**Background**

People who have lost their fingers and thumb between wrist and knuckles keep a moving wrist and usable muscle signals in the palm. They need a myoelectric partial hand prosthesis: powered digits worn on the residual hand, with the supply on the forearm. Each is fitted to one wearer; this one is a right hand.

**Goals**

- Power grip, fingertip pinch, and key grip on the side of the index.
- A digit closes fully within 1.2 s.
- Carry 5 kg on one finger and 20 kg on the hand, with the handle 15 mm from the knuckles, drawing no current while holding.
- At least 5 N at a fingertip in any grip.
- 400,000 grips.
- Leave the wrist free: 50° toward the palm, 25° back, 20° to either side.
- A clinic can exchange one digit without soldering.
- The wearer changes batteries and tightens the forearm fixing with the other hand, without tools.

**Constraints**

- Scanned limb: 59 x 27 mm at the palm, 51 x 35 mm at the wrist, 53 mm long.
- To match the other hand, knuckle pivots lie at most 35 mm beyond the limb's end, and the hand is at most 85 mm wide without the thumb.
- No forearm part thicker than 22 mm, to pass under a sleeve.
- Mass 540 g; nominal supply 7.4 V.
- Control by two muscle signals, one at each edge of the palm.
- All-day skin contact, sweat and daily knocks.
- 150 a year. A premium product: function and durability come before cost.

## Design

**What the limb leaves free**

The limb fills the palm, and the knuckle pivots may lie only 35 mm beyond its end. A gearmotor strong enough for a finger is 10 mm in diameter and 35.9 mm long, so it cannot stand between limb and knuckle. I put each motor inside its own digit. The housings are then 13.3 mm wide and the knuckle covers 16 mm, at a pitch of 17 to 19 mm. The socket is 76 mm wide.

The governing load is the handle: 5 kg is 49 N, and at 15 mm from the pivot it asks 49 x 0.015 = 0.74 Nm of one knuckle. The whole hand must carry 196 N.

**Holding a bag without current**

A spur drive would need a brake in every finger. A worm needs none if its lead angle is low. The motor carries the worm round a bronze sector that is fixed to the hand. The worm has one start, normal module 0.7 and a pitch diameter of 8.1 mm, which gives a lead angle of 5°. It holds if friction exceeds tan 5° x cos 20° = 0.08. Two starts would double the angle and need 0.16, which greased steel on bronze does not promise.

The gearhead gives 64:1 and the worm 25:1, together 1600:1.

- Torque: 2.8 mNm x 1600 x 0.73 x 0.30 = 0.98 Nm peak, and just over 0.52 Nm at the running 1.5 mNm. The bag's 0.74 Nm lies between them, but the worm holds it, not the motor.
- Speed: 25,300 rpm / 1600 = 15.8 rpm, or 95°/s.
- Thrust: 0.98 Nm on the sector's 8.78 mm pitch radius is 112 N. On a 4 mm wide tooth this bends the root with about 112 / (4 x 0.7 x 0.34) = 118 MPa, against a yield strength of roughly 300 MPa for drawn phosphor bronze. Fatigue at the root is to be tested over the 400,000 grips.

The motor's 2 mm shaft should not take that thrust. The worm therefore runs in a bronze bearing at each end, and the shaft only turns it through a D-hole. The upper bearing's flange takes the thrust on about 15 mm², or 7.5 MPa. The lower bearing screws in and sets 0.04 mm of end play. Worms are case-hardened 16MnCr5; housings are milled from 7075-T6.

**A second joint without a second motor**

A straight finger closes badly round a handle, but the 23.5 mm middle segment has no room for another motor. A braided tendon runs from the sector, up the palm side of the motor and behind a roller to the middle segment. As the knuckle shuts through 90°, it pulls the mid joint through about 96°. A spring opens it again.

If the tendon alone stops the finger, its load peaks with the finger shut, where its lever about the knuckle is only about 3.8 mm: 0.98 Nm / 3.8 mm = 258 N. Two endless loops, rated together at 900 N, leave a margin of 900 / 258 = 3.5 when new. Their wear over the small pins, and their creep while the worm keeps them taut, are still to be tested. The last joint is a fixed bend of 25°, which saves a third pivot.

**A thumb set by hand**

The thumb needs two positions more than it needs a second motor. Its knuckle is powered through 80°; the other hand swings its base through 95°. A disc spring presses the base's friction washer with 210 N. The swinging plate slides on two faces, against the washer and against the spring, at about 3 mm radius. With an assumed friction of 0.25 that holds about 0.3 Nm. A slotted nut adjusts it.

**Digits that unplug**

Wires across the knuckles would bend at every grip, and to change a digit its leads would have to come out from under the liner. Instead, two silvered bronze leaf springs in each knuckle block press on silvered tracks round the digit's pivot bosses. Dropping the digit in pushes each leaf back 0.4 mm. The sector's tenon goes into the block, and one M3 grub screw locks it.

The price is a sliding contact in a joint that has no seal. Contact grease and the wearer's slip-on covers are its main protection from sweat.

**Hanging on to the limb**

A socket strapped tightly to the forearm would hamper the wrist that must stay free. I use an airtight silicone liner, 2 mm thick, with a collar 1.2 mm thicker that closes round the wrist. The opening there is about 1,300 mm², so even a full vacuum gives only 1,300 x 0.1 = 130 N. Friction and the soft collar cannot be trusted with the rest of the 196 N. Nor would a stiff cuff find enough to hold behind, as the limb has nearly the same girth at wrist and palm.

Five 316 steel domes in the liner pick up the two muscle signals and a reference.

**Power on the forearm, past a moving wrist**

Two 3.7 V, 800 mAh cells in series give 7.4 V. Stacked in one pod, they would make it about 24 mm thick with its strap ears. Side by side in two pods, the thickest place is 18.9 mm. The controller sits between the pods, and a rubber-coated web joins all three and lets them follow the arm.

A rigid bar to the hand would block the wrist. The link lies about 28 mm above the wrist's axis, so 50° toward the palm needs 28 x 0.87 = 24 mm of travel and 25° back needs 12 mm. Its slot gives 28 and 14 mm. The harness lies above it in waves with 37 mm of slack, inside a silicone bellows.

Each battery hooks in by a toe and swings down past a sprung catch. The strap runs through a lever buckle and leaves a tail to pull.

**Making 150, each for one wearer**

The socket frame changes with every wearer, so it is printed in resin and painted, and the liner is cast in a printed mould. Terminal and bellows plug are printed too. Digit parts repeat: housings, sectors and worms are milled or turned, and segments and tips are moulded in glass-filled nylon.

Pods, controller case and battery shells are moulded in PC-ABS, although printing would cost less at this volume, because they take the daily knocks. Moulding asks for about 1° of draft and notches that open along the mould's pull. Where a slide can be spared, the feature is milled afterwards.

**Order of assembly and service**

Each digit is built on the bench: upper bearing, worm, sector, pivot pin, lower bearing, motor, then a finger's tendon joint. Knuckle plates are bonded into the frame, and blocks and thumb base are screwed on. Leads go into grooves inside the frame before the liner covers them. Then the digits drop in, the band is screwed on, and the motor and electrode plugs are clicked home under one lid.

To change a finger, remove two cover screws and back out the grub screw. On the thumb, the cap over the friction nut hides the grub screw and comes off first, by two more screws. A worn fingertip comes off with one cross pin.

**Check against the brief**

- Grips: thumb swing and flexion give all three; to be tried with a wearer.
- Closing in 1.2 s: 90 / 95 = 0.95 s by calculation, running free at 7.4 V; to be tested with covers on and batteries low.
- 5 kg on a finger: drive and teeth carry it by calculation; the bonded plates and printed frame are to be tested.
- 20 kg on the hand: missed. Suction alone falls short, and the result depends on each fit. A socket that slips off drops its load, so before release the frame still needs a shoulder harness that takes the full 196 N without suction, with straps that pass the wrist at its two edges and leave it free. Still to be worked out are the harness's fastening to the printed frame, its way past the pods, where the sleeve leaves only 22 - 18.9 = 3.1 mm, and the 25.5 x 0.34 = 9 mm that each strap must give or take up as the wrist tilts 20° to the side. Its hold, its pressure on the skin and its effect on the wrist's movement are to be tested.
- Holding without current: the lead angle allows it; to be tested under vibration.
- 5 N at a fingertip: estimated at 7 to 23 N; to be tested.
- 400,000 grips: to be tested. Contact wear and sweat in the open knuckles are the main risks.
- Wrist: the slot's 28 and 14 mm cover the calculated 24 and 12 mm, with little to spare toward the back. With the wrist tilted 20° to either side, the link's edge swings out to about 9 mm, and its way in the terminal leaves 11.5 mm; all bends are to be tested on the arm.
- Digit exchange without soldering: met.
- Batteries and strap with one hand: no tools needed; to be tried with wearers.
- Limb: liner shaped to the scan; fit and skin contact to be tested.
- Knuckles within 35 mm: met, 30 mm at the middle finger, the farthest.
- Width 85 mm: met, 76 mm.
- Forearm thickness 22 mm: met, 18.9 mm.
- Mass 540 g: missed, estimated at about 610 g. The five gearmotors alone weigh 5 x 16.3 = 82 g. Will the buyer accept 610 g plus the harness? If not, 70 g and the harness's own weight must come out, first from the frame and the steel knuckle and pod plates, whose strength must then be worked out again. The model has neither the harness nor these weight savings yet.
- 7.4 V: met.
- Two muscle signals: both channels are there; signal quality is to be tested on the wearer.
- Knocks: to be tested; the printed frame is the piece to watch.
- Cost: not costed. The moulds weigh heavily at 150 a year.

Running time has no target, but it is a weak spot. If the electronics draw their full 60 mA, 800 mAh lasts 13 h without a single grip, so a second pair of packs comes in the box, for the wearer to carry.

design.py (build123d, millimetres) builds the pieces and their assembly, and ends with product, the parts list, where each made piece names the folder of its shop programs. Its other words: bodies: what moves as one, the first standing still; joins: how the copies of a body hold; joints: a tree, each at 0 in the pose drawn; holds_by: the pair that keeps a setting, or hand, or load; flexible: thin and springy; stops: copies that meet at the end of a range; couples: gears, screws, belts and cables; springs: their two ends; cables: drawn only; order: each copy with the way it comes from, and how far; show: about six seconds of the product at work; stands: false if it is held, hung or bolted down; mounted: what a wall, door or bench holds; bends: pressed aside as the other moves; yearly: how many are made in a year; spec: the ratings, loads, sizes and flows of such a product; drives: what moves each axis; tools: tool points with their payload. Part 1 of 4:

FILE: design.py
"""Myoelectric partial hand prosthesis: five powered digits on a socket, a bellows link and a battery wristband. Right hand, palm toward -y, without the digits' slip-on covers."""

import functools
import math

from build123d import *


# ---- Knuckle. Origin on the pivot, x along it, z away from the block, palm toward -y.
OPEN_LEAN, MID_LEAN, MID_RATIO, KNUCKLE_RANGE, THUMB_RANGE = 20, 7, 1.07, 90, 80
PRESS, SLIP = 0.02, 0.03  # a pin in its reamed hole: pressed, or free to turn
DRAFT, CORE_DRAFT, SHUT_OFF = 1, 0.55, 3.2  # degrees on moulded walls, on cores, and on edges where a mould's halves slide shut on each other
BLOCK_HALF, BLOCK_WAIST = 7.75, 6.65
BLOCK_FRONT, BLOCK_SHOULDER, BLOCK_RELIEF, BLOCK_HEEL, BLOCK_BACK = -4.5, 1.3, 7, 11, 15.3
BLOCK_SEAT, BLOCK_LEDGE, BLOCK_LOW, BLOCK_TOP = -9.5, -7.1, -5, -4.5
BLOCK_SCREWS, SCREW_FLOOR, SCREW_ROOM = [(-5.15, -1.5), (5.15, -1.5), (0, 12.3)], -7.4, 4  # three M2 to the plate
TRACK_R, TRACK_T, TRACK_WIDTH, TRACK_START, BOSS_T, BOSS_TAIL = 2.25, 0.3, 1.5, -150, 2, 10.8  # sliding contacts behind the pivot
WIPER_X, WIPER_T, WIPER_PRESS, WIPER_TAIL, WIPER_KNEE, WIPER_LIP = 5.4, 0.3, 0.4, -10.3, 0.2, (25, 1, 0.8)  # lip: degrees, radius, length
WIPER_STEM, WIPER_WIDTH, WIPER_SLIT, WIPER_FORK, WIPER_LUG = 1, 1.3, 0.3, -3.6, (-9, -8.2)
WIPER_BUSH_WIDTH, WIPER_BUSH_HEEL, WIPER_BUSH_DEPTH, WIPER_BUSH_PROUD = 2.5, 1.6, 1.8, 0.03  # of its recess under the block
WIPER_Y = TRACK_R + WIPER_T / 2 - WIPER_PRESS
LEAD_HOLES, LEAD_HOLE, PLATE_LEAD_HOLE, BUSH_HOLE, BUSH_LENGTH = [(-WIPER_X, WIPER_Y), (WIPER_X, WIPER_Y)], 1.8, 2.2, 1.7, 1.6
NOTCH_X, NOTCH_TOP, NOTCH_BACK, BLOCK_BEVEL = 5.3, -8.1, -3.3, 0.7
TENON_HALF, TENON_FRONT, TENON_BACK, TENON_END, TENON_CORNER, TENON_PLAY = 2.5, -0.8, 5.8, -9.4, 1.25, 0.04
GRUB_Z, GRUB_LENGTH, GRUB_TIP, GRUB_SOCKET = -7.1, 8, 3.6, 3.1
FOOT_STEP, FOOT_TOP, FOOT_HALF, FOOT_SHOULDER, FOOT_WAIST, FOOT_BACK = -3.6, -2.6, 6.6, 0.8, 4.5, 6.3
FAIRING_SCREWS, FAIRING_SCREW_Z = (-4.3, 4.3), -7.5
FAIRING_HALF, FAIRING_WALL, FAIRING_TOP, FAIRING_R, FAIRING_ROOM, FAIRING_FLAT = 8, 1.05, 12.2, 22.7, 21.3, 4.6
FAIRING_SKIRT, FAIRING_STEP, FAIRING_DRAFT, FAIRING_BEVEL, FAIRING_CORNER = 16.4, -5.4, 0.6, 50, 3.2

# ---- Worm drive, 25:1, run in and packed with PTFE grease. The lead angle is under 5 degrees, so a grip holds without current.
MODULE, TEETH, PRESSURE_ANGLE, WORM_PITCH_D, BACKLASH = 0.7, 25, 20, 8.1, 0.08
LEAD_ANGLE = math.degrees(math.asin(MODULE / WORM_PITCH_D))
WORM_LEAD = math.pi * MODULE / math.cos(math.radians(LEAD_ANGLE))
SECTOR_PITCH_R = TEETH * WORM_LEAD / (2 * math.pi)
SECTOR_R = SECTOR_PITCH_R + MODULE
SECTOR_WIDTH, SECTOR_WEB, SECTOR_RIM_R, SECTOR_HEEL, GAPS, ROOT_FILLET = 4, 3, 7.1, -0.8, 9, 0.42
TENDON_R, TENDON_ANGLE, TENDON_X, TENDON_D, SPOOL_D, SPOOL_LENGTH, SPOOL_WAIST, SPOOL_GROOVE = 5.6, 38, 2.3, 0.4, 2, 5.6, 1.4, 0.5
TENDON_LANES = [(2.2, 1.5), (2.55, 1.9)]  # x of a loop's two legs, on the guide pin and on the roller
WORM_D, WORM_ROOT_D, WORM_HALF, COLLAR_D, COLLAR_HALF = WORM_PITCH_D + 2 * MODULE, WORM_PITCH_D - 2.5 * MODULE, 2.6, 6.2, 2.8
WORM_GROOVE = WORM_LEAD / 2 - 2.5 * MODULE * math.tan(math.radians(PRESSURE_ANGLE))
BEARING_BORE, JOURNAL_D, JOURNAL_END, END_PLAY, THRUST_FACE_D = 4, 3.97, -5.4, 0.04, 7.2  # a bronze bearing at each end of the worm
THRUST_SEAT, THRUST_FLANGE, THRUST_TOP = 5.5, 3.4, 4.9
END_THREAD, END_PITCH, END_THREAD_TOP, END_KEY, END_KEY_DEPTH = 10.5, 0.5, -5.6, 5, 2.2
MOTOR_D, MOTOR_LENGTH, GEARHEAD_LENGTH, TAG_X, SHAFT_D, SHAFT_LENGTH, SHAFT_FLAT = 10, 35.9, 15.9, 1.2, 2, 7, 0.8
HUB_GAP, HUB_MOUTH, COUPLING_LENGTH, COUPLING_PLAY, COUPLING_RELIEF = 0.2, 3, 5.5, 0.04, 2.2

# ---- Motor housing. Origin on the knuckle pivot, z along the motor.
MOTOR_Y, PALM_Y, BACK_Y, TUBE_CORNER = 12.85, 4.85, 20.05, 5
HOUSING_END, LOWER_FRONT, TUBE_START, HEEL_CUT = -8, 7.4, 11.4, (19.2, -4)
LOWER_HALF, TUBE_HALF, HEAD_HALF, FORK_HALF, BOSS_R, PIVOT_D, PIVOT_LENGTH = 6.1, 6.65, 6, 4.5, 2.45, 3, 10
FORK_GAP, CORD_GAP, FORK_FLOOR, FORK_TOP, HUB_PAD, SPOOL_ROOM, SPOOL_TOP, STOP_REACH = 4.1, 5.8, 9.7, 11.2, 2.6, (2, 9.7), 4.8, 4.3
MOTOR_BORE, WORM_BORE, MOTOR_SCREW = 10.03, END_THREAD - END_PITCH, 6
CHANNEL_Y, CHANNEL_D, CHANNEL_END, LEAD_EXIT, GUIDE_PIN, NEEDLE_D, GLUE_GAP = 8.5, 5.7, 9, (5.6, 9.6), (6.8, 7.9), 1.5, 0.05  # way of tendon and leads
LONG, MEDIUM, SHORT = 49.8, 45.8, 42.8  # knuckle to mid joint
# Heights from the mid joint:
TAPER_END, SEAM_RUN, SEAM_STEP, RELIEF_Z, ROLLER_Z, WINDOW_Z, MOTOR_END, HEAD_TOP = -16, 0.8, 0.2, -7.6, -8.5, -7, -1.9, 4
MID_Y, HEAD_FRONT, HEAD_NOSE, WINDOW_HALF, WINDOW_FLOOR, WINDOW_CORNER, MID_PIVOT_D, MID_PLAY = 9.5, 7.3, 2.7, 3.75, 9.7, 0.85, 2, 0.1
MID_PIN_LENGTH, HUB_HALF, HUB_R, EAR_HALF, EAR_BACK, EAR_FOOT = 14, 5.52, 2, 5.36, 11.7, -2.9  # hubs inside the cheeks, and their room on the head
ROLLER_Y, ROLLER_D, ROLLER_LENGTH, ROLLER_FLANGE_D, ROLLER_FLANGE_T, ROLLER_ROOM, PIN_D = 6.2, 1.85, 5.4, 2.5, 0.4, 1.7, 1
ROLLER_BORE = 1.2  # it turns on an ISO 8750 coiled pin, which springs open between its seats
CAP_R, CAP_TOP, CAP_SLOT, CAP_WEB, CAP_HEEL, CAP_FLAT, CAP_PIN = 4.95, 4.9, 4.1, (-0.9, 0.4), 4.8, 4.2, (2.5, 3.6)
CAP_GROOVE, CAP_GROOVE_DEPTH = 2.4, 0.35

# ---- Mid segment and tip. Origin on the mid joint. Rows: z, half width, palm side, back side, fullness.
MID_ROWS = [(-9.5, 7.15, -6.2, 10.4, 9), (0, 7.3, -6.4, 10.6, 9), (4, 7.2, -6.2, 10.4, 9), (7, 6.75, -4.9, 9.9, 5.5), (10.5, 6, -2.8, 9.3, 2.8), (15, 5.7, -2.55, 8.8, 2.4), (19, 5.57, -2.4, 8.5, 2.2), (23.5, 5.45, -2.3, 8.3, 2.1)]
MID_LENGTH, MID_AXIS, CHEEK_GAP, CHEEK_END, YOKE_EAVE, YOKE_ROOF, YOKE_RIDGE, YOKE_BLEND = MID_ROWS[-1][0], 3, 6.1, -7, 5.1, 7.2, 3.7, 2.5
TENDON_PIN, TENDON_PIN_D, TENDON_PIN_LENGTH, SPRING_PIN = (-3.4, 4.1), 1.5, 13.8, (3.2, 21.6)
PIN_SEAT_FOOT = 2.3  # above this each hub's rib runs forward, and seats the tendon's pin
HEEL_HALF, HEEL_FRONT = 3.5, 8  # the open stop, on the back of the joint
TIP_TENON_D, TIP_TENON_LENGTH, TIP_TENON_DRAFT, TIP_PLAY = 7, 6, 0.6, 0.12
TIP_SLOT, TIP_SLOT_BACK, TIP_RING, TIP_CORE, TIP_WALL = 4.6, 2, 1.2, 3.8, 2.8  # room for the spring in the tenon, and the hollow above it
MID_ROOM_TOP = MID_LENGTH - TIP_TENON_LENGTH - 0.2
HOOK_HOLES, HOOK_HOLE_D, HOOK_HOLE_DEPTH = [((6.6, MID_AXIS, 10), 5), ((5.8, MID_AXIS, 16), 4.6)], 1.5, 4  # place and mouth
TIP_BEND, PAD_TILT, TIP_LENGTH, SHORT_TIP_LENGTH, TIP_ROOT_R, TIP_R, PAD_R, PAD_CROWN = 25, 53, 13.3, 8.5, 5.35, 4.9, 4.3, 60
SPRING_D, SPRING_WIRE, SPRING_COILS, SPRING_HOOK = 3.9, 0.5, 19, 2.9  # 0.73 N/mm: 2.6 N open and 7 N shut, on an arm of 2.9
SPRING_FREE = (SPRING_COILS + 1) * SPRING_WIRE + 2 * SPRING_HOOK  # inside the hooks

# ---- Thumb: one shell from under the fairing to the tip, on the neck of a short housing. Origin on its pivot. Rows as above.
THUMB_ROOT, THUMB_HALF, THUMB_PALM, THUMB_PAD, THUMB_PAD_TILT, THUMB_NOSE = 4, 6.55, 5, (5.7, 58), 43, 62
THUMB_ROWS = [(THUMB_ROOT, THUMB_HALF, THUMB_PALM, BACK_Y, 3), (43, THUMB_HALF, THUMB_PALM, BACK_Y, 2.7), (45, THUMB_HALF, THUMB_PALM, BACK_Y, 2.7), (47.4, 6.5, THUMB_PALM, 19.7, 2.6), (49.7, 6.3, THUMB_PALM, 18.3, 2.5),
              (52.2, 6, THUMB_PALM, 16.5, 2.5), (56, 5.4, 5.2, 14.7, 2.4), (60, 4.7, 6.1, 12.8, 2.3), (63, 4.1, 7, 11.2, 2.3)]
NECK_TOP, NECK_HALF, NECK_FLANK, NECK_BACK, NECK_PLAY = 16.5, 5.6, 10.2, 19.1, 0.02
THUMB_BORE_TOP, THUMB_GROOVE_HALF, THUMB_GROOVE_Y = 42.5, 1.1, 6.6  # the motor's room, and its leads' way down the palm side
THUMB_HOLLOW = [(THUMB_BORE_TOP, 4.6, 8.1, 17.5, 2), (47, 4.2, 8.2, 17, 2), (52, 3.3, 8.3, 13.9, 2), (57.5, 1.8, 8.5, 11.4, 2)]

# ---- Fingers: name, place across the hand, height of the block's seat, splay, length.
KNUCKLE_Y = -7.5
FINGERS = [("index", 26.4, 218.5, 1, LONG), ("middle", 7.5, 222, 0.5, LONG), ("ring", -9.5, 218, 0, MEDIUM), ("little", -27.2, 213, -1.3, SHORT)]
PLATE_T, PLATE_PROUD, PLATE_HALF, TAB_HALF, TAB_RELIEF, TAB_DEPTH = 2.28, 1.5, 7.5, 1.9, 1.2, 9
TAB_KEY_D, TAB_KEY_Z = 1.8, -16.6  # the adhesive sets through this hole in each tab

# ---- Thumb rotator. Origin on its axis at the height of the thumb's pivot; x toward the thumb, y toward the socket.
ROTATOR, THUMB_SWING, SWING_RANGE = (17.7, -34.1, 172.9), 15, 95
BARREL_R, BARREL_TOP, BARREL_END, EAR_TOP, EAR_END, SPINE_FRONT, SPINE_BACK = 4.15, -0.8, -10.4, -14.6, -18.4, 4.7, 10
BARREL_RINGS, RING_WIDTH, RING_DEPTH = (-2, -9.2), 0.4, 0.2
HINGE_IN, HINGE_OUT, CUP_R, CUP_END, CUP_FLOOR, CUP_BORE = 4.2, 7.5, 6.5, -0.3, 0.9, 8.6
LUG_TOP, LUG_END, LUG_R, LOBE_R, GROOVE_DEPTH, GROOVE_HALF = -10.7, -14.3, 4.4, 5.7, 1.2, 1.25
SPIGOT_D, SPIGOT_BORE, SPIGOT_TOP, SPIGOT_THREAD, SPIGOT_HEAD, SPIGOT_HEAD_T, SPIGOT_LOCK = 4, 1.8, 4.6, 1, 6, 1, -5.6
CLUTCH_D, DISC_SPRING_T, DISC_SPRING_FREE, DISC_SPRING_FITTED = 8, 0.4, 0.6, 0.45
NUT_CAP_TOP, NUT_CAP_NOSE, NUT_CAP_EDGE, NUT_CAP_ROOM, NUT_CAP_SCREWS = 6.7, 12.5, 1.5, 5.8, [(5.8, -2.9), (5.8, 2.9)]
BASE_SCREWS, BASE_CAP_SCREWS, BASE_CAP_END, BASE_CAP_SEAT = (-3.6, -12.5), [(-2.4, 7.2), (2.4, 7.2)], -23.6, -20.4
MOUNT_WALL, THUMB_PLATE_T, THUMB_PLATE_HALF, THUMB_PLATE_TOP, THUMB_LEAD_Z, DRIVER_HOLE = 3.5, 1.52, 7, 2, -19.9, 4  # two M3 squeeze the socket's wall between base and plate
THUMB_PLATE_Y = SPINE_BACK + MOUNT_WALL + THUMB_PLATE_T

# ---- Socket. Rows: z, little finger's side, thumb's side, palm, back, fullness, swell of the ball of the thumb.
SOCKET_ROWS = [(149, -28.9, 31.2, -22, 22, 2.5, 1), (159, -28.6, 31.3, -21.5, 21.5, 2.5, 1), (168, -29.7, 32.9, -20.5, 21, 2.6, 1), (176, -31.7, 35.2, -19.3, 20.5, 2.8, 0.95), (184, -34.7, 36.8, -18, 20, 3, 0.5),
               (193, -36.7, 38.2, -17, 19.5, 3.3, 0.1), (202, -37.6, 38.5, -16.3, 19, 3.8, 0), (212, -36.7, 36.9, -15.5, 18, 4.3, 0), (222, -34.5, 31.5, -14.5, 17, 4.6, 0)]
THENAR_Y, THENAR_FULLNESS = -25.7, 7
CAVITY_ROWS = [(149, -26.3, 28.6, -19.4, 19.4, 2.5), (159, -26, 28.7, -18.9, 18.9, 2.5), (168, -27, 29.9, -17.9, 18.4, 2.6), (176, -28.3, 31, -16.7, 17.7, 2.7), (184, -29.5, 32, -15.4, 17, 2.8),
               (192, -30.2, 32.5, -14.5, 16.3, 3), (198, -29.8, 32, -13.7, 15.5, 3.1), (203.5, -27, 29, -11, 12.5, 3)]  # from the scan of the wearer's limb, of nearly one girth all the way in
WRIST_Z, CEILING_Z, LINER_WALL, LINER_PLAY, STEPS = CAVITY_ROWS[0][0], CAVITY_ROWS[-1][0], 2, 0.05, [(17.5, 60), (-60, 60), (-60, -1), (-60, -18.5)]
COLLAR_T, COLLAR_Z = 1.2, (146, 152, 159, 168)  # the liner is so much thicker round the wrist: where it starts to rise, is full, and has run out
WIRE_GROOVE, MOTOR_GROOVE, THUMB_GROOVE, RING_GROOVE = 1.2, (-12.5, -4.5), (19.5, 23.5), (174, 176.5)  # depth; x on the back, x on the palm, z round the back
CHAMBER_X, CHAMBER_Y, CHAMBER_FLOOR, CHAMBER_ROOF, CHAMBER_SLOT = (-34, 33.2), (-7, 7.5), 201.5, 7.3, 205.5  # the leads' room under the knuckles; its roof's depth under each seat
ANCHORS = [(-18, 155.5, 0), (22, 155.5, 0), (-19, 189, COLLAR_T), (21, 189, COLLAR_T)]  # x, z on the back, and the height of the liner's boss there
DOMES = [(-21.5, 169.5), (-28, 188.5), (25, 169.5), (30.6, 188.5), (8.5, 189)]  # two pairs at a pitch of 20 and the reference
ANCHOR_D, ANCHOR_FLATS, ANCHOR_KEY, ANCHOR_KEY_FOOT, ANCHOR_FLANGE, ANCHOR_FLANGE_T, ANCHOR_GRIP, ANCHOR_SEAT, ANCHOR_BOSS = 6.6, 6, 0.9, -0.3, 10, 0.8, 1.1, 3.4, 12
DOME_D, DOME_HEIGHT, DOME_GRIP, DOME_STEM, DOME_HOLE, STUD_D, STUD_NECK, STUD_LENGTH = 8, 1.8, 0.9 * LINER_WALL, 3, 2.7, 3.9, 1.3, 2.8  # the stud of a 4 mm electrode snap
SNAP_D, SNAP_HEIGHT, SNAP_LIP, SNAP_BOSS = 9, 3.2, (0.5, 1.3), (18, 12, -0.5, 4.6)  # boss on the frame's back: across its foot and top, and their heights

# ---- Bellows and controller. y is measured from the face that lies on the arm.
BAND_Y, BAND_HALF, BAND_DEPTH, WALL = 24, 18.5, 11, 1.6
CASE_TOP, CASE_DEPTH, PLUG_TOP, TERMINAL_END, TERMINAL_TOP, CUFF = 74, 12, 101.6, 142.2, 186, 5
UNDER_T, UNDER_HALF, UNDER_END, UNDER_TOP, UNDER_CORNER, UNDER_BOSS_Z, UNDER_BOSS_R, UNDER_BOSS_T, UNDER_PANEL = 2.2, 17.8, 1.3, 85.5, 7.5, 39, 12.6, 0.8, 0.2
PLUG_SCREWS, CASE_SCREWS, PILOT = [(-14.1, 77), (14.1, 77)], [(-14.1, 70.7), (14.1, 70.7), (0, 4.4)], 1.3
INSERT_D, INSERT_LENGTH, INSERT_BOSS, PILASTER, HARNESS_DOOR = 2.6, 2.5, 4.8, 3, 9.2  # heat-set brass inserts for the band's M1.6 screws
TERMINAL_SCREW_Z, TERMINAL_SEAT, TERMINAL_PAD = 170, 4.4, (17, 1.2)  # the M4 lies 30 from the wrist centre; half width and height of the pad under the socket's rim
LINK_Y, LINK_T, LINK_HALF, LINK_WAY, LINK_PLAY = 3.4, 1, 5, 9.5, 0.15  # the way is wide enough for 25 degrees of the wrist to either side
LINK_PIVOT_Z, LINK_GUIDE_Z, LINK_PIN_D, LINK_PIN_LENGTH, LINK_PIN_Y = 152, 103.2, 2.5, 4, 0.9
LINK_TRAVEL, LINK_BACK_TRAVEL = 28, 14
LINK_TAIL = LINK_GUIDE_Z - LINK_TRAVEL - 1
HARNESS_WAY, HARNESS_HALF, HARNESS_NECK, HARNESS_LAYERS = (5.3, 9.1), 16, (9.5, 81), (6.2, 7.5, 6.85)  # the harness lies in waves above the link
HARNESS_SWING, HARNESS_SLANT, HARNESS_BEND, HARNESS_WAVES = 7.8, 75, 5, 2
GRIP_LENGTH, GRIP_KEY, GRIP_Z = 3, 0.8, (CASE_TOP, TERMINAL_END - 3)
OPENINGS, OPENING_Z, OPENING = (-8.5, 8.5), 180, (9.6, 4)  # motor leads left, electrode leads right
LID_SCREWS, LID_Y = [(-15.3, 182.5), (15.3, 182.5)], 9.4
FOLDS, FOLD_FIRST, FOLD_PITCH, FOLD_DEPTH, SLEEVE_HALF, SLEEVE_WALL = 7, 108.2, 4.6, 2.5, 18.8, 0.8
BARB, BARB_AT, BARB_LENGTH = 0.3, 1.8, 1.4  # round each spigot under the sleeve's cuff
BOARD_Y, BOARD_T, BOARD_HALF, BOARD_HOLE = 5, 1, 15.4, 1.8
MAIN_BOARD_END, MAIN_BOARD_TOP, MAIN_BOARD_NECK, MAIN_BOARD_SCREWS = 7.5, 71.8, (11.2, 67.8), [(x, z) for z in (23, 61) for x in (-12.6, 12.6)]
LINK_BOARD_END, LINK_BOARD_TOP, LINK_BOARD_NOTCH, LINK_BOARD_SCREWS = 143.6, 176.5, (4.2, 165.8), [(-13, 147), (13, 147)]
MOTOR_SOCKETS, ELECTRODE_SOCKET, HARNESS_Z, HARNESS_WAYS = [(-13, 172.4), (-12.8, 159.5), (-7.3, 172.4), (-7.3, 159.5), (-1.8, 159.5)], (10.2, 172.4), (68.6, 147), 15  # little finger to thumb
POWER_SOCKET_X, POWER_Z, BUTTON_Z, BUTTON_D, BUTTON_SKIRT, LAMP_Z, PIPE_D, SWITCH_HEIGHT, SWITCH_GAP, POWER_WAY = 11, 13.8, 46, 9, 1.3, 55, 2, 1.6, 0.15, 2.3

# ---- Pods. Origin at the hinge edge; x across the pod, y away from the arm.
POD_AT, POD_ANGLE, POD_WIDTH, POD_TOP, POD_SHOULDERS, POD_CORNER, TRAY_T, POD_DEPTH, POD_CAP = (20.6, 25), 49, 38, 75.2, (73.3, 72.2), 2.5, 4, 11.4, 8.6
POD_WALL, POD_RIM, EAR_WALL, EAR_TROUGH = 2, 0.9, 2.5, 3.2  # cap and ears are hollow
POD_PLATE_Y, POD_PLATE_T, POD_PLATE_X, POD_PLATE_Z, POD_SCREWS, TRAY_SCREWS = 0.6, 0.46, (2.2, 30.2, 35.4), (2, 6.3, 68.6), [(5.5, 4.6), (32.4, 4.2)], [(28, 20), (28, 65.5)]
WEB_T, WEB_SQUEEZE, WEB_Z, WEB_OUT, WEB_BEND, WEB_PEGS, WEB_PEG_X = 1, 0.85, (9.5, 68.5), 24.5, 1.5, (29, 39, 49), 16.8
CLAMP_X, CLAMP_WIDTH, CLAMP_Z, CLAMP_T, CLAMP_SCREWS, CLAMP_NUT = 20.5, 8, (18, 45), 0.61, (21, 31.5, 42), (3.2, 1)  # a strip over each end of the web, bolted to DIN 562 square nuts behind the pod's plate
INSULATOR, LIFTER, LIFTER_Z, LIFTER_SEAT = (10, 6, 0.25), (12, 6, 3), 49.5, 2  # film under the contacts' tails; foam under the battery
SEAL, SEAL_X, LEAD_LANES, BOW_X, BOW_SLANT, BOW_BEND = (2.8, 1.7, 5), 11.1, (0.6, 1.8), 1.5, 54, 2.8  # the battery leads' seals, and their slack in the pod
RAIL_PIN, RAIL_R, RAIL_Z, RAIL_GAP, RAIL_PIN_D, RAIL_PIN_LENGTH = (33.5, -3.6), 3, (6.7, 69.5), 32, 3, 60
PACK_HALF, PACK_END, PACK_TOP, PACK_WALL, PACK_FLOOR, PACK_CORNER, PACK_CROWN = 18, 8.7, 72.3, 1.2, 0.8, 3, 0.9
FINGER_GROOVE_Y, FINGER_GROOVE_Z, FINGER_GROOVE_DEPTH, PACK_LEDGE, PACK_NOTCH = (6, 7.8), (14.5, 65.5), 0.6, 6, 1.1
TOE_HALF, TOE_Y, TOE_LENGTH, END_STOP_HALF, END_STOP_Y, PACK_TILT = 8, 6.5, 3, 13, 6.6, 9  # the battery hooks in by its toe and swings down between cap and stops
CELL, CELL_Z, PACK_BOARD, CONTACT_PITCH, CELL_LEAD_Z, PACK_LAMP_X = (30, 5, 50), 19.8, (30, 7.4, 0.8), 5, 2.1, 11  # 503050 pouch
CATCH_HALF, CATCH_SWEEP, CATCH_CHIN, CATCH_TRAVEL = 6, ((6.4, 76.1), (10.4, 78.4)), (10, 75.8), 2.4  # the tab sweeps up from the pod's crown through these places (y, z)
TAIL_Y, TAIL_END, TAIL_PLAY, CATCH_NECK, CATCH_HOOK, CATCH_RAMP = (1.18, 2.96), 55, 0.12, 74, 0.9, 30
STOP_Z, STOP_HEAD, STOP_HEAD_T, STOP_SLOT, STOP_RECESS, STOP_RECESS_DEPTH = 71.7, (7.6, 3.2), 0.5, (5, 1.3), (9.2, 4.2), 0.3
STOP_SHANK, STOP_SLOT_DEPTH, CATCH_SEAT, CATCH_WINDOW_CORNER = (6.4, 2.4), 1.5, (3.2, 1.4), 0.65
CATCH_SPRING_D, CATCH_SPRING_WIRE, CATCH_SPRING_COILS, CATCH_SPRING_LENGTH, CATCH_SPRING_FREE = 1.7, 0.3, 22, 11, 12.8
LEAD_D, POWER_LEAD_D, CELL_LEAD_D = 0.6, 0.7, 0.9  # AWG 30, 28 and 24, of 0.05 strands in PTFE that is etched to take potting

# ---- Strap, buckle and keeper.
STRAP_Z, STRAP_WIDTH, STRAP_T, STRAP_HEADING, STRAP_RUN, STRAP_TURN, STRAP_TURN_R, STRAP_TAIL_TURN = 38.3, 30, 1.5, 260, 12, 25, 10, 24
KEEPER_LENGTH, KEEPER_T, KEEPER_GAP, KEEPER_INSIDE, KEEPER_LIP, KEEPER_BEND = 23, 0.91, 2.4, 31.6, 6, 0.95
BUCKLE_HEADING, BUCKLE_LENGTH, BUCKLE_HALF, BUCKLE_INSIDE, BUCKLE_RAIL_X, BUCKLE_FLOOR, BUCKLE_TOP = -58, 34, 17.8, RAIL_GAP / 2 - 0.15, 6, -1.4, 4.2
RAMP_ANGLE, RAMP_FOOT, TAIL_RUN, TAIL_TURN, TAIL_LENGTH, TAIL_BEND = 30, 8.4, 6.5, 45, 3, 3  # the strap's way out of the buckle
CAM_AT, CAM_R, CAM_NOSE, CAM_TEETH, TOOTH_DEPTH, LEVER_PIN_D, LEVER_PIN_LENGTH = (30.5, 2.1), 1.8, 2.55, (-0.6, 0.2, 1), 0.3, 2, 8
LEVER_UNDER, LEVER_BAR, LEVER_GROOVE, LEDGE_END, HOLLOW_X, HOLLOW = 2.2, (9.5, 12.3), (2.5, 0.5), 13.9, 24.5, (5.5, 10, 0.4)


# ================================================================ Sketches and features

def polar(r, degrees):
    return Vector(r * math.cos(math.radians(degrees)), r * math.sin(math.radians(degrees)))


def lean(length, degrees=DRAFT):
    return length * math.tan(math.radians(degrees))


def profile(plane, *corners):
    """A closed outline through corners (u, v), or (u, v, radius) where it is rounded."""
    with BuildSketch(plane, mode=Mode.PRIVATE) as sketch:
        turn = sum(a[0] * b[1] - a[1] * b[0] for a, b in zip(corners, corners[1:] + corners[:1]))
        Polygon(*[c[:2] for c in (corners if turn > 0 else corners[::-1])], align=None)
        for u, v, radius in (c for c in corners if len(c) == 3):
            fillet(sketch.vertices().sort_by_distance((u, v, 0))[0], radius)
    return sketch.sketch


def panel(plane, u0, u1, v0, v1, radius=0):
    """A rectangle, with round corners if they have a radius."""
    return profile(plane, *[(u, v, radius) if radius else (u, v) for u, v in ((u0, v0), (u1, v0), (u1, v1), (u0, v1))])


def oblong(plane, at, size, more=0):
    """Round at both ends; size is its length and width."""
    with BuildSketch(plane, mode=Mode.PRIVATE) as sketch:
        with Locations(at):
            SlotOverall(size[0] + more, size[1] + more)
    return sketch.sketch


def across(y):
    """The x, z plane at y; sketches on it are extruded toward -y."""
    return Plane.XZ.offset(-y)


def level(z):
    return Plane.XY.offset(z)


def oval(z, x0, x1, y0, y1, fullness, swell=0):
    """A smooth section at height z: an ellipse at fullness 2, nearly square at 7. A swell of 1 fills its +x, -y quarter out to the thumb's seat."""
    rays, deep = [polar(1, 10 * k) for k in range(36)], (y0 + y1 - 2 * THENAR_Y) / (y1 - y0)
    reach = [(abs(r.X) ** fullness + abs(r.Y) ** fullness) ** (-1 / fullness) for r in rays]
    for k in range(24, 36):
        full = (abs(rays[k].X) ** THENAR_FULLNESS + abs(rays[k].Y / deep) ** THENAR_FULLNESS) ** (-1 / THENAR_FULLNESS)
        reach[k] += swell * (full - reach[k]) * math.sin(math.radians(min(15 * (k - 23), 90))) ** 2
    points = [((x0 + x1 + (x1 - x0) * r.X * f) / 2, (y0 + y1 + (y1 - y0) * r.Y * f) / 2, z) for r, f in zip(rays, reach)]
    return Face(Wire([Edge.make_spline(points, periodic=True, parameters=list(range(37)))]))


def between(rows, z):
    """The row at any height z, on smooth curves through the rows given."""
    k = max(0, min(len(rows) - 2, sum(row[0] <= z for row in rows) - 1))
    before, a, b, after = rows[max(k - 1, 0)], rows[k], rows[k + 1], rows[min(k + 2, len(rows) - 1)]
    t, rise = (z - a[0]) / (b[0] - a[0]), z - a[0]
    return [p + (q - p) * t * t * (3 - 2 * t) + rise * (1 - t) * ((1 - t) * (q - o) / (b[0] - before[0]) - t * (r - p) / (after[0] - a[0])) for o, p, q, r in zip(before, a, b, after)]


def heights(low, high, steps=16):
    return [low + (high - low) * k / steps for k in range(steps + 1)]


def limb_sections(rows, levels=None):
    return [oval(z, -half, half, palm, back, fullness) for z, half, palm, back, fullness in (between(rows, z) for z in levels or heights(rows[0][0], rows[-1][0]))]


def ribbon(plane, start, heading, thickness, steps):
    """The edge view of a bent strip. A step is a straight length, or (degrees to the left, radius), on its middle line."""
    at, sides = Vector(*start), ([], [])
    for step in steps:
        if isinstance(step, tuple):
            angle, radius = step
            centre = at + polar(radius, heading + math.copysign(90, angle))
            marks = [(centre - polar(radius, heading + angle * f + math.copysign(90, angle)), heading + angle * f) for f in (0, 0.5, 1)]
        else:
            marks = [(at, heading), (at + polar(step, heading), heading)]
        for edges, side in zip(sides, (90, -90)):
            points = [p + polar(thickness / 2, h + side) for p, h in marks]
            edges.append(Edge.make_three_point_arc(*points) if len(points) == 3 else Edge.make_line(*points))
        at, heading = marks[-1]
    ends = [Edge.make_line(sides[0][0] @ 0, sides[1][0] @ 0), Edge.make_line(sides[0][-1] @ 1, sides[1][-1] @ 1)]
    return plane * Face(Wire(sides[0] + sides[1] + ends))


def block(x0, x1, y0, y1, z0, z1, mode=Mode.ADD):
    with Locations(((x0 + x1) / 2, (y0 + y1) / 2, (z0 + z1) / 2)):
        Box(abs(x1 - x0), abs(y1 - y0), abs(z1 - z0), mode=mode)


def post(at, along, d, length, mode=Mode.ADD):
    with Locations(Plane(at, z_dir=along)):
        Cylinder(d / 2, length, align=(Align.CENTER, Align.CENTER, Align.MIN), mode=mode)


def hole(at, along, d, depth, mouth=0):
    """A hole from a point on a face; mouth is the diameter of its 90 degree lead-in or countersink."""
    post(at, along, d, depth, Mode.SUBTRACT)
    if mouth:
        with Locations(Plane(at, z_dir=along)):
            Cone(mouth / 2, d / 2, (mouth - d) / 2, align=(Align.CENTER, Align.CENTER, Align.MIN), mode=Mode.SUBTRACT)


def core_pin(at, along, d, depth):
    """The room of a moulded hole, with its draft."""
    with Locations(Plane(at, z_dir=along)):
        Cone(d / 2, d / 2 - lean(depth, CORE_DRAFT), depth, align=(Align.CENTER, Align.CENTER, Align.MIN))


def turned(*corners):
    """Revolves an outline of (radius, z) about z."""
    revolve(profile(Plane.XZ, *corners), Axis.Z)


X, Y, Z = Vector(1, 0, 0), Vector(0, 1, 0), Vector(0, 0, 1)
CUT, KEEP = Mode.SUBTRACT, Mode.INTERSECT


# ================================================================ Knuckle

def tenon_outline(z, play=0):
    return panel(level(z), -TENON_HALF - play, TENON_HALF + play, TENON_FRONT - 2 * play, TENON_BACK, TENON_CORNER)


def wiper_bush_outline(x, y, play=0):
    with BuildSketch(level(BLOCK_SEAT), mode=Mode.PRIVATE) as sketch:
        with Locations((x, y + WIPER_BUSH_HEEL / 2)):
            SlotCenterToCenter(WIPER_BUSH_HEEL, WIPER_BUSH_WIDTH - play, rotation=90)
    return sketch.sketch


def make_knuckle_block():
    with BuildPart() as piece:
        block(-BLOCK_HALF, BLOCK_HALF, BLOCK_FRONT, BLOCK_BACK, BLOCK_SEAT, BLOCK_TOP)
        block(-BLOCK_HALF, BLOCK_HALF, BLOCK_RELIEF, BLOCK_BACK, BLOCK_LOW, BLOCK_TOP, CUT)
        for side in (-1, 1):  # the fairing's walls lie in these steps
            block(side * BLOCK_WAIST, side * BLOCK_HALF, BLOCK_SHOULDER, BLOCK_BACK, BLOCK_LEDGE, BLOCK_TOP, CUT)
            block(side * BLOCK_WAIST, side * BLOCK_HALF, BLOCK_HEEL, BLOCK_BACK, BLOCK_SEAT, BLOCK_TOP, CUT)
        block(NOTCH_X, BLOCK_HALF, BLOCK_FRONT, NOTCH_BACK, BLOCK_SEAT, NOTCH_TOP, CUT)
        chamfer(piece.faces().sort_by(Axis.Z)[0].edges().sort_by(Axis.X)[0], BLOCK_BEVEL)
        extrude(tenon_outline(BLOCK_SEAT, TENON_PLAY), BLOCK_TOP - BLOCK_SEAT, mode=CUT)
        for x, y in BLOCK_SCREWS:
            hole((x, y, BLOCK_SEAT), Z, 2.2, 5)
            hole((x, y, SCREW_FLOOR), Z, SCREW_ROOM, 5)
        for x, y in LEAD_HOLES:
            hole((x, y, BLOCK_SEAT), Z, LEAD_HOLE, 5)
            extrude(wiper_bush_outline(x, y), WIPER_BUSH_DEPTH, mode=CUT)
        hole((0, BLOCK_FRONT, GRUB_Z), Y, 3, 5, 3.5)  # M3 grub screw that locks the digit
        for x in FAIRING_SCREWS:
            hole((x, BLOCK_BACK, FAIRING_SCREW_Z), -Y, 2, 4.6)
            hole((x, BLOCK_BACK, FAIRING_SCREW_Z), -Y, 1.6, 5.8)
    return piece.part


WIPER_STEPS = [WIPER_KNEE - WIPER_TAIL, (-WIPER_LIP[0], WIPER_LIP[1]), WIPER_LIP[2]]


def wiper_outline(top):
    """Its face: a stem, a lug that keys it in its bush, and two fingers."""
    stem, wide, slit = WIPER_STEM / 2, WIPER_WIDTH / 2, WIPER_SLIT / 2
    half = [(stem, WIPER_TAIL), (stem, WIPER_LUG[0]), (wide, WIPER_LUG[0]), (wide, WIPER_LUG[1]), (stem, WIPER_LUG[1]), (stem, WIPER_FORK - 0.8), (wide, WIPER_FORK - 0.4), (wide, top), (slit, top), (slit, WIPER_FORK)]
    return half + [(-x, z) for x, z in half[::-1]]


@functools.cache
def make_wiper():
    """A leaf spring, drawn free. The digit's track pushes it back by 0.4 as the digit drops in, and each finger presses with 0.3 N. Both are thickly silvered over nickel, and run in contact grease."""
    with BuildPart() as piece:
        extrude(ribbon(Plane.YZ, (0, WIPER_TAIL), 90, WIPER_T, WIPER_STEPS), WIPER_WIDTH, both=True)
        extrude(profile(Plane.XZ, *wiper_outline(WIPER_KNEE + 2)), 2, both=True, mode=KEEP)
    return piece.part


def wiper_bush_body():
    with BuildPart() as body:
        extrude(wiper_bush_outline(0, 0, GLUE_GAP), WIPER_BUSH_DEPTH + WIPER_BUSH_PROUD)
    return body.part


def make_wiper_bush():
    """Moulded round its wiper. The block's screws clamp it flat on the floor of its recess, which sets the wiper's height, lean and heading."""
    with BuildPart() as piece:
        add(wiper_bush_body())
        add(make_wiper(), mode=CUT)
    return piece.part


GAP_ANGLES, SPOOL_AT = [(k + 0.5) * 360 / TEETH for k in range(GAPS)], tuple(polar(TENDON_R, TENDON_ANGLE))[:2]


def gap_outline(x):
    """A gap's section at x, on the +y axis: both flanks from root to tip, and the root's middle. Each flank is the involute that rolls on the worm's thread in that plane."""
    r, turn, rise = math.hypot(WORM_PITCH_D / 2, x), math.atan2(x, WORM_PITCH_D / 2), WORM_LEAD / (2 * math.pi)
    slope, involute = math.tan(math.radians(PRESSURE_ANGLE)), lambda a: math.tan(a) - a
    half, root = (WORM_LEAD / 2 + BACKLASH) / 2 - (r - WORM_PITCH_D / 2) * slope, MOTOR_Y - math.sqrt((WORM_D / 2 + MODULE / 4) ** 2 - x ** 2)
    at = lambda radius, arc: polar(radius, math.degrees((rise * turn + arc) / SECTOR_PITCH_R))
    flanks = []
    for side in (-1, 1):
        pressure = math.atan(slope * math.cos(turn) + side * rise * math.sin(turn) / r)
        spread = lambda radius: SECTOR_PITCH_R * (involute(math.acos(SECTOR_PITCH_R * math.cos(pressure) / radius)) - involute(pressure))
        flanks.append([at(radius, side * (half + spread(radius))) for radius in heights(root + ROOT_FILLET, SECTOR_R + 0.1, 2)])
    return *flanks, at(root, 0)


def gap_section(x):
    low, high, root = gap_outline(x)
    return Plane.YZ.offset(x) * Face(Wire([Edge.make_three_point_arc(*low[::-1]), Edge.make_three_point_arc(low[0], root, high[0]), Edge.make_three_point_arc(*high), Edge.make_line(high[-1], low[-1])]))


def make_worm_sector():
    """One piece with its foot and tenon. The gaps are throated, so that the worm bears across the whole width."""
    half = SECTOR_WIDTH / 2
    with BuildPart() as gap:
        loft([gap_section(x) for x in heights(-half - 0.02, half + 0.02, 4)])
    with BuildPart() as piece:
        with BuildSketch(Plane.YZ):
            Circle(SECTOR_R)
            add(profile(Plane.XY, (BLOCK_FRONT, FOOT_TOP), (FOOT_BACK, FOOT_TOP), (FOOT_BACK, SECTOR_HEEL), (11, SECTOR_HEEL), (11, 11), (BLOCK_FRONT, 11)), mode=KEEP)
        extrude(amount=half, both=True)
        for x in (SECTOR_WEB / 2, -half):  # the web is thinner than teeth and hub
            with BuildSketch(Plane.YZ.offset(x)):
                Circle(SECTOR_RIM_R)
                Circle(BOSS_R, mode=CUT)
                Rectangle(2 * BOSS_R, SECTOR_RIM_R, align=(Align.CENTER, Align.MAX), mode=CUT)
            extrude(amount=half - SECTOR_WEB / 2, mode=CUT)
        for angle in GAP_ANGLES:
            add(Rot(angle, 0, 0) * gap.part, mode=CUT)
        wing = [(BLOCK_HALF, BLOCK_FRONT), (BLOCK_HALF, FOOT_SHOULDER), (FOOT_WAIST, FOOT_SHOULDER, 1.25), (FOOT_WAIST, FOOT_BACK)]  # the wipers stand behind the shoulders
        extrude(profile(level(BLOCK_TOP), *wing, *[(-x, *rest) for x, *rest in wing[::-1]]), FOOT_TOP - BLOCK_TOP)
        for side in (-1, 1):
            block(side * FOOT_HALF, side * BLOCK_HALF, BLOCK_FRONT, FOOT_SHOULDER, FOOT_STEP, FOOT_TOP, CUT)
        extrude(tenon_outline(TENON_END), BLOCK_TOP - TENON_END)
        hole((0, TENON_FRONT, GRUB_Z), Y, GRUB_SOCKET, GRUB_TIP - TENON_FRONT)
        hole((-half, 0, 0), X, PIVOT_D + SLIP, SECTOR_WIDTH)
        hole((-half, *SPOOL_AT), X, SPOOL_D, SECTOR_WIDTH)
    return piece.part


def make_tendon_spool():
    """It holds the tendon's two loops clear of the sector's teeth."""
    r, waist = (SPOOL_D + PRESS) / 2, SPOOL_WAIST / 2
    half = [(r, TENDON_X - SPOOL_GROOVE / 2), (waist, TENDON_X - SPOOL_GROOVE / 2), (waist, TENDON_X + SPOOL_GROOVE / 2), (r, TENDON_X + SPOOL_GROOVE / 2), (r, SPOOL_LENGTH / 2), (0, SPOOL_LENGTH / 2)]
    with BuildPart() as piece:
        turned(*half, *[(x, -z) for x, z in half[::-1]])
    return piece.part


def fairing_wedge(half, back):
    """Side walls with their draft: half is their half width at the front."""
    return profile(level(-15), *[(side * (half - lean(y - BLOCK_FRONT, FAIRING_DRAFT)), y) for side, y in ((-1, BLOCK_FRONT), (1, BLOCK_FRONT), (1, back), (-1, back))])


def fairing_drum(radius, flat):
    """A flat crown between two bevels."""
    wide = FAIRING_HALF + 1
    half = [(wide, 0), (wide, radius - (wide - flat) * math.tan(math.radians(FAIRING_BEVEL))), (flat, radius, 2)]
    return profile(Plane.XY, *half, *[(-x, *rest) for x, *rest in half[::-1]])


def fairing_side():
    """Its walls step down over the sector's foot and the block's ledges."""
    shoulder, heel, foot, ledge, back = BLOCK_SHOULDER + 0.1, BLOCK_HEEL + 0.1, FOOT_STEP + 0.05, BLOCK_LEDGE + 0.05, FAIRING_R + 2
    return profile(Plane.YZ, (FAIRING_SKIRT, FAIRING_STEP), (FAIRING_SKIRT, BLOCK_SEAT + lean(FAIRING_SKIRT - heel, SHUT_OFF)), (heel, BLOCK_SEAT), (heel, ledge), (shoulder, ledge + lean(heel - shoulder, SHUT_OFF)),
                   (shoulder, foot), (BLOCK_FRONT, foot + lean(shoulder - BLOCK_FRONT, SHUT_OFF)), (BLOCK_FRONT, FAIRING_TOP - lean(BLOCK_FRONT, SHUT_OFF), FAIRING_CORNER),
                   (back, FAIRING_TOP - lean(back, SHUT_OFF)), (back, FAIRING_STEP + lean(back - FAIRING_SKIRT)))


@functools.cache
def fairing_envelope():
    with BuildPart() as body:
        revolve(fairing_drum(FAIRING_R, FAIRING_FLAT), Axis.X)
        block(-9, 9, BLOCK_FRONT, FAIRING_SKIRT, BLOCK_SEAT, FAIRING_STEP)
        extrude(fairing_wedge(FAIRING_HALF, 25), 30, mode=KEEP)
        extrude(fairing_side(), 10, both=True, mode=KEEP)
    return body.part


def make_fairing():
    with BuildPart() as room:
        revolve(fairing_drum(FAIRING_ROOM, FAIRING_FLAT - 0.3), Axis.X)
        block(-9, 9, BLOCK_FRONT, BLOCK_BACK, BLOCK_SEAT - 1, 0)
        extrude(fairing_wedge(FAIRING_HALF - FAIRING_WALL, 25), 30, mode=KEEP)
        extrude(profile(Plane.YZ, (BLOCK_BACK, -15), (25, -15), (25, FAIRING_STEP + 1.2), (BLOCK_BACK, FAIRING_STEP + 1.05)), 10, both=True, mode=CUT)
    with BuildPart() as piece:
        add(fairing_envelope())
        add(room.part, mode=CUT)
        for x in FAIRING_SCREWS:
            hole((x, BLOCK_BACK, FAIRING_SCREW_Z), Y, 2.2, 2)
    return piece.part

def make_knuckle_plate():
    middle, bend = BLOCK_SEAT - PLATE_T / 2, 1.5 * PLATE_T
    leg, root = TAB_DEPTH - 2 * PLATE_T, BLOCK_FRONT + 2 * PLATE_T
    with BuildPart() as piece:
        extrude(panel(level(BLOCK_SEAT), -PLATE_HALF, PLATE_HALF, BLOCK_FRONT, BLOCK_BACK - 0.5, 1), -PLATE_T)
        block(-TAB_HALF - TAB_RELIEF, TAB_HALF + TAB_RELIEF, BLOCK_FRONT, root + 0.6, middle - 2, middle + 2, CUT)
        extrude(ribbon(Plane.YZ, (BLOCK_FRONT + PLATE_T / 2, BLOCK_SEAT - TAB_DEPTH), 90, PLATE_T, [leg, (-90, bend), BLOCK_BACK - root, (-90, bend), leg]), TAB_HALF, both=True)
        for x, y in BLOCK_SCREWS:
            hole((x, y, BLOCK_SEAT), -Z, 2, PLATE_T)
        for x, y in LEAD_HOLES:
            hole((x, y, BLOCK_SEAT), -Z, PLATE_LEAD_HOLE, PLATE_T)
        hole((0, BLOCK_FRONT, TAB_KEY_Z), Y, TAB_KEY_D, 30)
    return piece.part


# ================================================================ Digit

def motor_face(length):
    return length + MOTOR_END - MOTOR_LENGTH


def tube_section(z, half, front):
    return panel(level(z), -half, half, front, BACK_Y, TUBE_CORNER)


def tube_stations(length, thumb):
    """Height, half width and palm side. A finger's taper ends in a small step, the thumb's tube at the shoulder for its shell."""
    seam = length + TAPER_END
    if thumb:
        return [(z, LOWER_HALF, PALM_Y) for z in (HOUSING_END, THUMB_ROOT)]
    return [*[(z, LOWER_HALF, PALM_Y) for z in (HOUSING_END, TUBE_START)], (seam - SEAM_RUN, TUBE_HALF - SEAM_STEP, PALM_Y), *[(z, TUBE_HALF, PALM_Y - SEAM_STEP) for z in (seam, length + HEAD_TOP)]]


def neck_outline(z, play=0):
    half = [(FORK_HALF + play, LOWER_FRONT - play), (NECK_HALF + play, NECK_FLANK), (NECK_HALF + play, NECK_BACK + play, TUBE_CORNER + play)]
    return profile(level(z), *half, *[(-x, *rest) for x, *rest in half[::-1]])


def stop_nose(thumb):
    """The fork's corner that meets the foot when the digit is shut. Open, the housing's heel meets the block."""
    return Vector(-STOP_REACH, FOOT_TOP + 0.02).rotate(Axis.Z, -OPEN_LEAN - (THUMB_RANGE if thumb else KNUCKLE_RANGE))


@functools.cache
def housing(length, thumb=False):
    top = NECK_TOP if thumb else length + HEAD_TOP
    nose = stop_nose(thumb)
    tangent = polar(BOSS_R, math.degrees(math.atan2(nose.Y, nose.X) + math.acos(BOSS_R / nose.length)))
    with BuildPart() as piece:
        loft([tube_section(*station) for station in tube_stations(length, thumb)], ruled=True)
        block(-8, 8, 0, LOWER_FRONT, HOUSING_END, TUBE_START, CUT)
        extrude(profile(Plane.YZ, (HEEL_CUT[0], HOUSING_END), (BACK_Y, HEEL_CUT[1]), (BACK_Y + 1, HEEL_CUT[1]), (BACK_Y + 1, HOUSING_END)), 8, both=True, mode=CUT)
        extrude(profile(Plane.YZ, (0, -BOSS_R), (LOWER_FRONT + 0.6, -BOSS_R), (LOWER_FRONT + 0.6, TUBE_START + (0 if thumb else 3)), (PALM_Y, TUBE_START), (nose.X, nose.Y), (tangent.X, tangent.Y)), FORK_HALF, both=True)
        post((-FORK_HALF, 0, 0), X, 2 * BOSS_R, 2 * FORK_HALF)
        if thumb:
            extrude(neck_outline(THUMB_ROOT), top - THUMB_ROOT)
        block(-FORK_GAP / 2, FORK_GAP / 2, -5, FORK_FLOOR, HOUSING_END, FORK_TOP - 2, CUT)
        extrude(panel(across(FORK_FLOOR), -CORD_GAP / 2, CORD_GAP / 2, HUB_PAD, top + 2 if thumb else FORK_TOP, 1.7), 15, mode=CUT)
        hole((0, MOTOR_Y, top), -Z, MOTOR_BORE, top - motor_face(length), MOTOR_BORE + 0.4 if thumb else 0)
        for d, z in ((THRUST_SEAT, top), (WORM_BORE, THRUST_FLANGE), (END_THREAD, END_THREAD_TOP + 0.8)):  # the worm and its bearings go in from below
            hole((0, MOTOR_Y, HOUSING_END), Z, d, z - HOUSING_END)
        for side in (-1, 1):
            hole((side * FORK_HALF, 0, 0), -side * X, PIVOT_D + SLIP, FORK_HALF, PIVOT_D + 0.4)  # the pin floats, shut in between the contact bosses
        hole((-8, *LEAD_EXIT), X, BUSH_HOLE, 16)
        hole((0, BACK_Y, motor_face(length) + MOTOR_SCREW), -Y, 2, 3)
        if not thumb:
            window, roller, relief = length + WINDOW_Z, length + ROLLER_Z, length + RELIEF_Z
            hole((0, CHANNEL_Y, top), -Z, CHANNEL_D, top - CHANNEL_END)
            extrude(profile(Plane.YZ, (-5, -10), (-5, window), (HEAD_FRONT, window), (HEAD_FRONT, top - HEAD_NOSE), (HEAD_FRONT + HEAD_NOSE, top), (25, top), (25, -10)), 8, both=True, mode=KEEP)
            for side in (-1, 1):  # room for the mid segment's cheeks
                block(side * HEAD_HALF, side * 8, 0, 25, relief, top, CUT)
                for back, foot in ((EAR_BACK, length + EAR_FOOT), (MID_Y, relief)):  # for its hubs, and for the seats of the tendon's pin
                    extrude(panel(Plane.YZ.offset(side * EAR_HALF), 0, back, foot, top + 3, 1.25), side, mode=CUT)
            extrude(panel(across(WINDOW_FLOOR), -WINDOW_HALF, WINDOW_HALF, window, top + 3, WINDOW_CORNER), 8, mode=CUT)
            extrude(panel(across(WINDOW_FLOOR), -CORD_GAP / 2, CORD_GAP / 2, roller - ROLLER_ROOM, window + 3, WINDOW_CORNER), 8, mode=CUT)
            hole((-8, MID_Y, length), X, MID_PIVOT_D, 16)
            hole((-8, ROLLER_Y, roller), X, PIN_D, 16)
            hole((-8, *GUIDE_PIN), X, NEEDLE_D + GLUE_GAP, 16)
            extrude(panel(level(HOUSING_END), -CORD_GAP / 2, CORD_GAP / 2, *SPOOL_ROOM, 1.6), SPOOL_TOP - HOUSING_END, mode=CUT)  # the spool swings through here
    return piece.part


def make_long_housing():
    return housing(LONG)


def make_medium_housing():
    return housing(MEDIUM)


def make_short_housing():
    return housing(SHORT)


def make_thumb_housing():
    return housing(SHORT, True)


TRACK_HEADING = math.degrees(math.atan2(LEAD_EXIT[1], LEAD_EXIT[0]) + math.asin((TRACK_R + 0.3) / math.hypot(*LEAD_EXIT)))  # its tail ends beside the lead's way out
TRACK_STEPS = [(TRACK_HEADING - 90 - TRACK_START, TRACK_R - TRACK_T / 2), BOSS_TAIL + 0.7]


def make_contact_track():
    """A silvered strip round the underside of the pivot's boss. One of the motor's leads is soldered to its tail."""
    with BuildPart() as piece:
        extrude(ribbon(Plane.YZ, tuple(polar(TRACK_STEPS[0][1], TRACK_START))[:2], TRACK_START + 90, TRACK_T, TRACK_STEPS), TRACK_WIDTH / 2, both=True)
    return piece.part


def make_contact_boss():
    """The black boss on each side of the fork. It centres on the knuckle pin's end, carries the track, and its tail guards the lead."""
    seat, along, left = TRACK_R - TRACK_T, polar(1, TRACK_HEADING), polar(1, TRACK_HEADING + 90)
    tail = [tuple(along * u + left * v)[:2] for u, v in ((0, -seat), (BOSS_TAIL, -seat), (BOSS_TAIL, -0.7), (0, 0.6))]
    with BuildPart() as piece:
        with BuildSketch(Plane.YZ):
            Circle(BOSS_R)
            add(profile(Plane.XY, (0, 0), tuple(polar(9, TRACK_START - 2))[:2], (9, -9), tail[1], tail[0]), mode=CUT)
            Circle(seat)
            add(profile(Plane.XY, *tail))
        extrude(amount=BOSS_T / 2, both=True)
        for side in (-1, 1):
            hole((side * BOSS_T / 2, 0, 0), -side * X, PIVOT_D + 0.04, PIVOT_LENGTH / 2 - FORK_HALF + 0.05)
    return piece.part


@functools.cache
def worm(length):
    """Single start, right hand; the groove's middle passes +x at z = 0. The gearmotor's shaft only turns it, by a D-hole."""
    top, outer, root, journal = motor_face(length) - HUB_GAP, WORM_D / 2, WORM_ROOT_D / 2, JOURNAL_D / 2
    spread = (outer + 0.3 - root) * math.tan(math.radians(PRESSURE_ANGLE))
    half = [(journal, COLLAR_HALF), (COLLAR_D / 2, COLLAR_HALF), (COLLAR_D / 2, WORM_HALF), (outer - 0.6, WORM_HALF), (outer, WORM_HALF - 0.6)]
    with BuildPart() as turn:
        sweep(profile(Plane.XZ, (root, -WORM_GROOVE / 2), (outer + 0.3, -WORM_GROOVE / 2 - spread), (outer + 0.3, WORM_GROOVE / 2 + spread), (root, WORM_GROOVE / 2)),
              Edge.make_helix(WORM_LEAD, WORM_LEAD, root), is_frenet=True)
    with BuildPart() as piece:
        turned((0, JOURNAL_END), (journal - 0.3, JOURNAL_END), (journal, JOURNAL_END + 0.3), *[(r, -z) for r, z in half], *half[::-1], (journal, top - 0.2), (journal - 0.2, top), (0, top))
        for k in range(-2, 2):
            add(Pos(0, 0, k * WORM_LEAD) * turn.part, mode=CUT)
        with BuildSketch(level(top)):
            Circle(SHAFT_D / 2 + COUPLING_PLAY)
            add(panel(Plane.XY, SHAFT_FLAT + COUPLING_PLAY, 2, -2, 2), mode=CUT)
        extrude(amount=-COUPLING_LENGTH, mode=CUT)
        hole((0, 0, top), -Z, 2 * SHAFT_FLAT, 1, HUB_MOUTH)
        hole((0, 0, JOURNAL_END), Z, COUPLING_RELIEF, top - COUPLING_LENGTH - JOURNAL_END)
    return piece.part


def make_long_worm():
    return worm(LONG)


def make_medium_worm():
    return worm(MEDIUM)


def make_short_worm():
    return worm(SHORT)


def make_thrust_bush():
    face, r = COLLAR_HALF + END_PLAY / 2, THRUST_SEAT / 2 + 0.01
    with BuildPart() as piece:
        turned((BEARING_BORE / 2, face), (THRUST_FACE_D / 2, face), (THRUST_FACE_D / 2, THRUST_FLANGE), (r, THRUST_FLANGE), (r, THRUST_TOP - 0.3), (r - 0.3, THRUST_TOP), (BEARING_BORE / 2, THRUST_TOP))
        hole((0, 0, face), Z, BEARING_BORE, 1, BEARING_BORE + 0.4)
    return piece.part


def make_end_bearing():
    """A 5 mm hexagon key sets the worm's end play, and threadlocker keeps it."""
    face, r = -COLLAR_HALF - END_PLAY / 2, END_THREAD / 2
    with BuildPart() as piece:
        turned((0, HOUSING_END), (r - 0.3, HOUSING_END), (r, HOUSING_END + 0.3), (r, END_THREAD_TOP - 0.3), (r - 0.3, END_THREAD_TOP), (THRUST_FACE_D / 2, END_THREAD_TOP), (THRUST_FACE_D / 2, face), (0, face))
        hole((0, 0, face), -Z, BEARING_BORE, face - HOUSING_END, BEARING_BORE + 0.4)
        with BuildSketch(level(HOUSING_END)):
            RegularPolygon(END_KEY / 2, 6, major_radius=False)
        extrude(amount=END_KEY_DEPTH, mode=CUT)
    return piece.part


def make_gearmotor():
    r = MOTOR_D / 2
    with BuildPart() as piece:
        turned((SHAFT_D / 2 + 0.02, 0), (r - 0.5, 0), (r, 0.5), (r, GEARHEAD_LENGTH - 0.2), (r - 0.2, GEARHEAD_LENGTH), (r, GEARHEAD_LENGTH + 0.2), (r, MOTOR_LENGTH - 1.4), (r - 0.1, MOTOR_LENGTH - 1.3),
               (r - 0.1, MOTOR_LENGTH - 0.4), (r - 0.5, MOTOR_LENGTH), (0, MOTOR_LENGTH), (0, 5), (SHAFT_D / 2 + 0.02, 5))
        for side in (-1, 1):  # solder tags
            block(side * (TAG_X - 0.4), side * (TAG_X + 0.4), -0.1, 0.2, MOTOR_LENGTH, MOTOR_LENGTH + 0.8)
    return piece.part


def make_gearmotor_shaft():
    with BuildPart() as piece:
        turned((0, -SHAFT_LENGTH), (SHAFT_D / 2 - 0.2, -SHAFT_LENGTH), (SHAFT_D / 2, 0.2 - SHAFT_LENGTH), (SHAFT_D / 2, 4.95), (0, 4.95))
        block(SHAFT_FLAT, 2, -2, 2, -SHAFT_LENGTH, -0.6, CUT)
    return piece.part


def make_roller():
    """Its flanges keep the tendon out of the gaps at its ends."""
    with BuildPart() as piece:
        Cylinder(ROLLER_FLANGE_D / 2, ROLLER_LENGTH)
        Cylinder(ROLLER_FLANGE_D / 2, ROLLER_LENGTH - 2 * ROLLER_FLANGE_T, mode=CUT)
        Cylinder(ROLLER_D / 2, ROLLER_LENGTH)
        Hole(ROLLER_BORE / 2)
    return piece.part
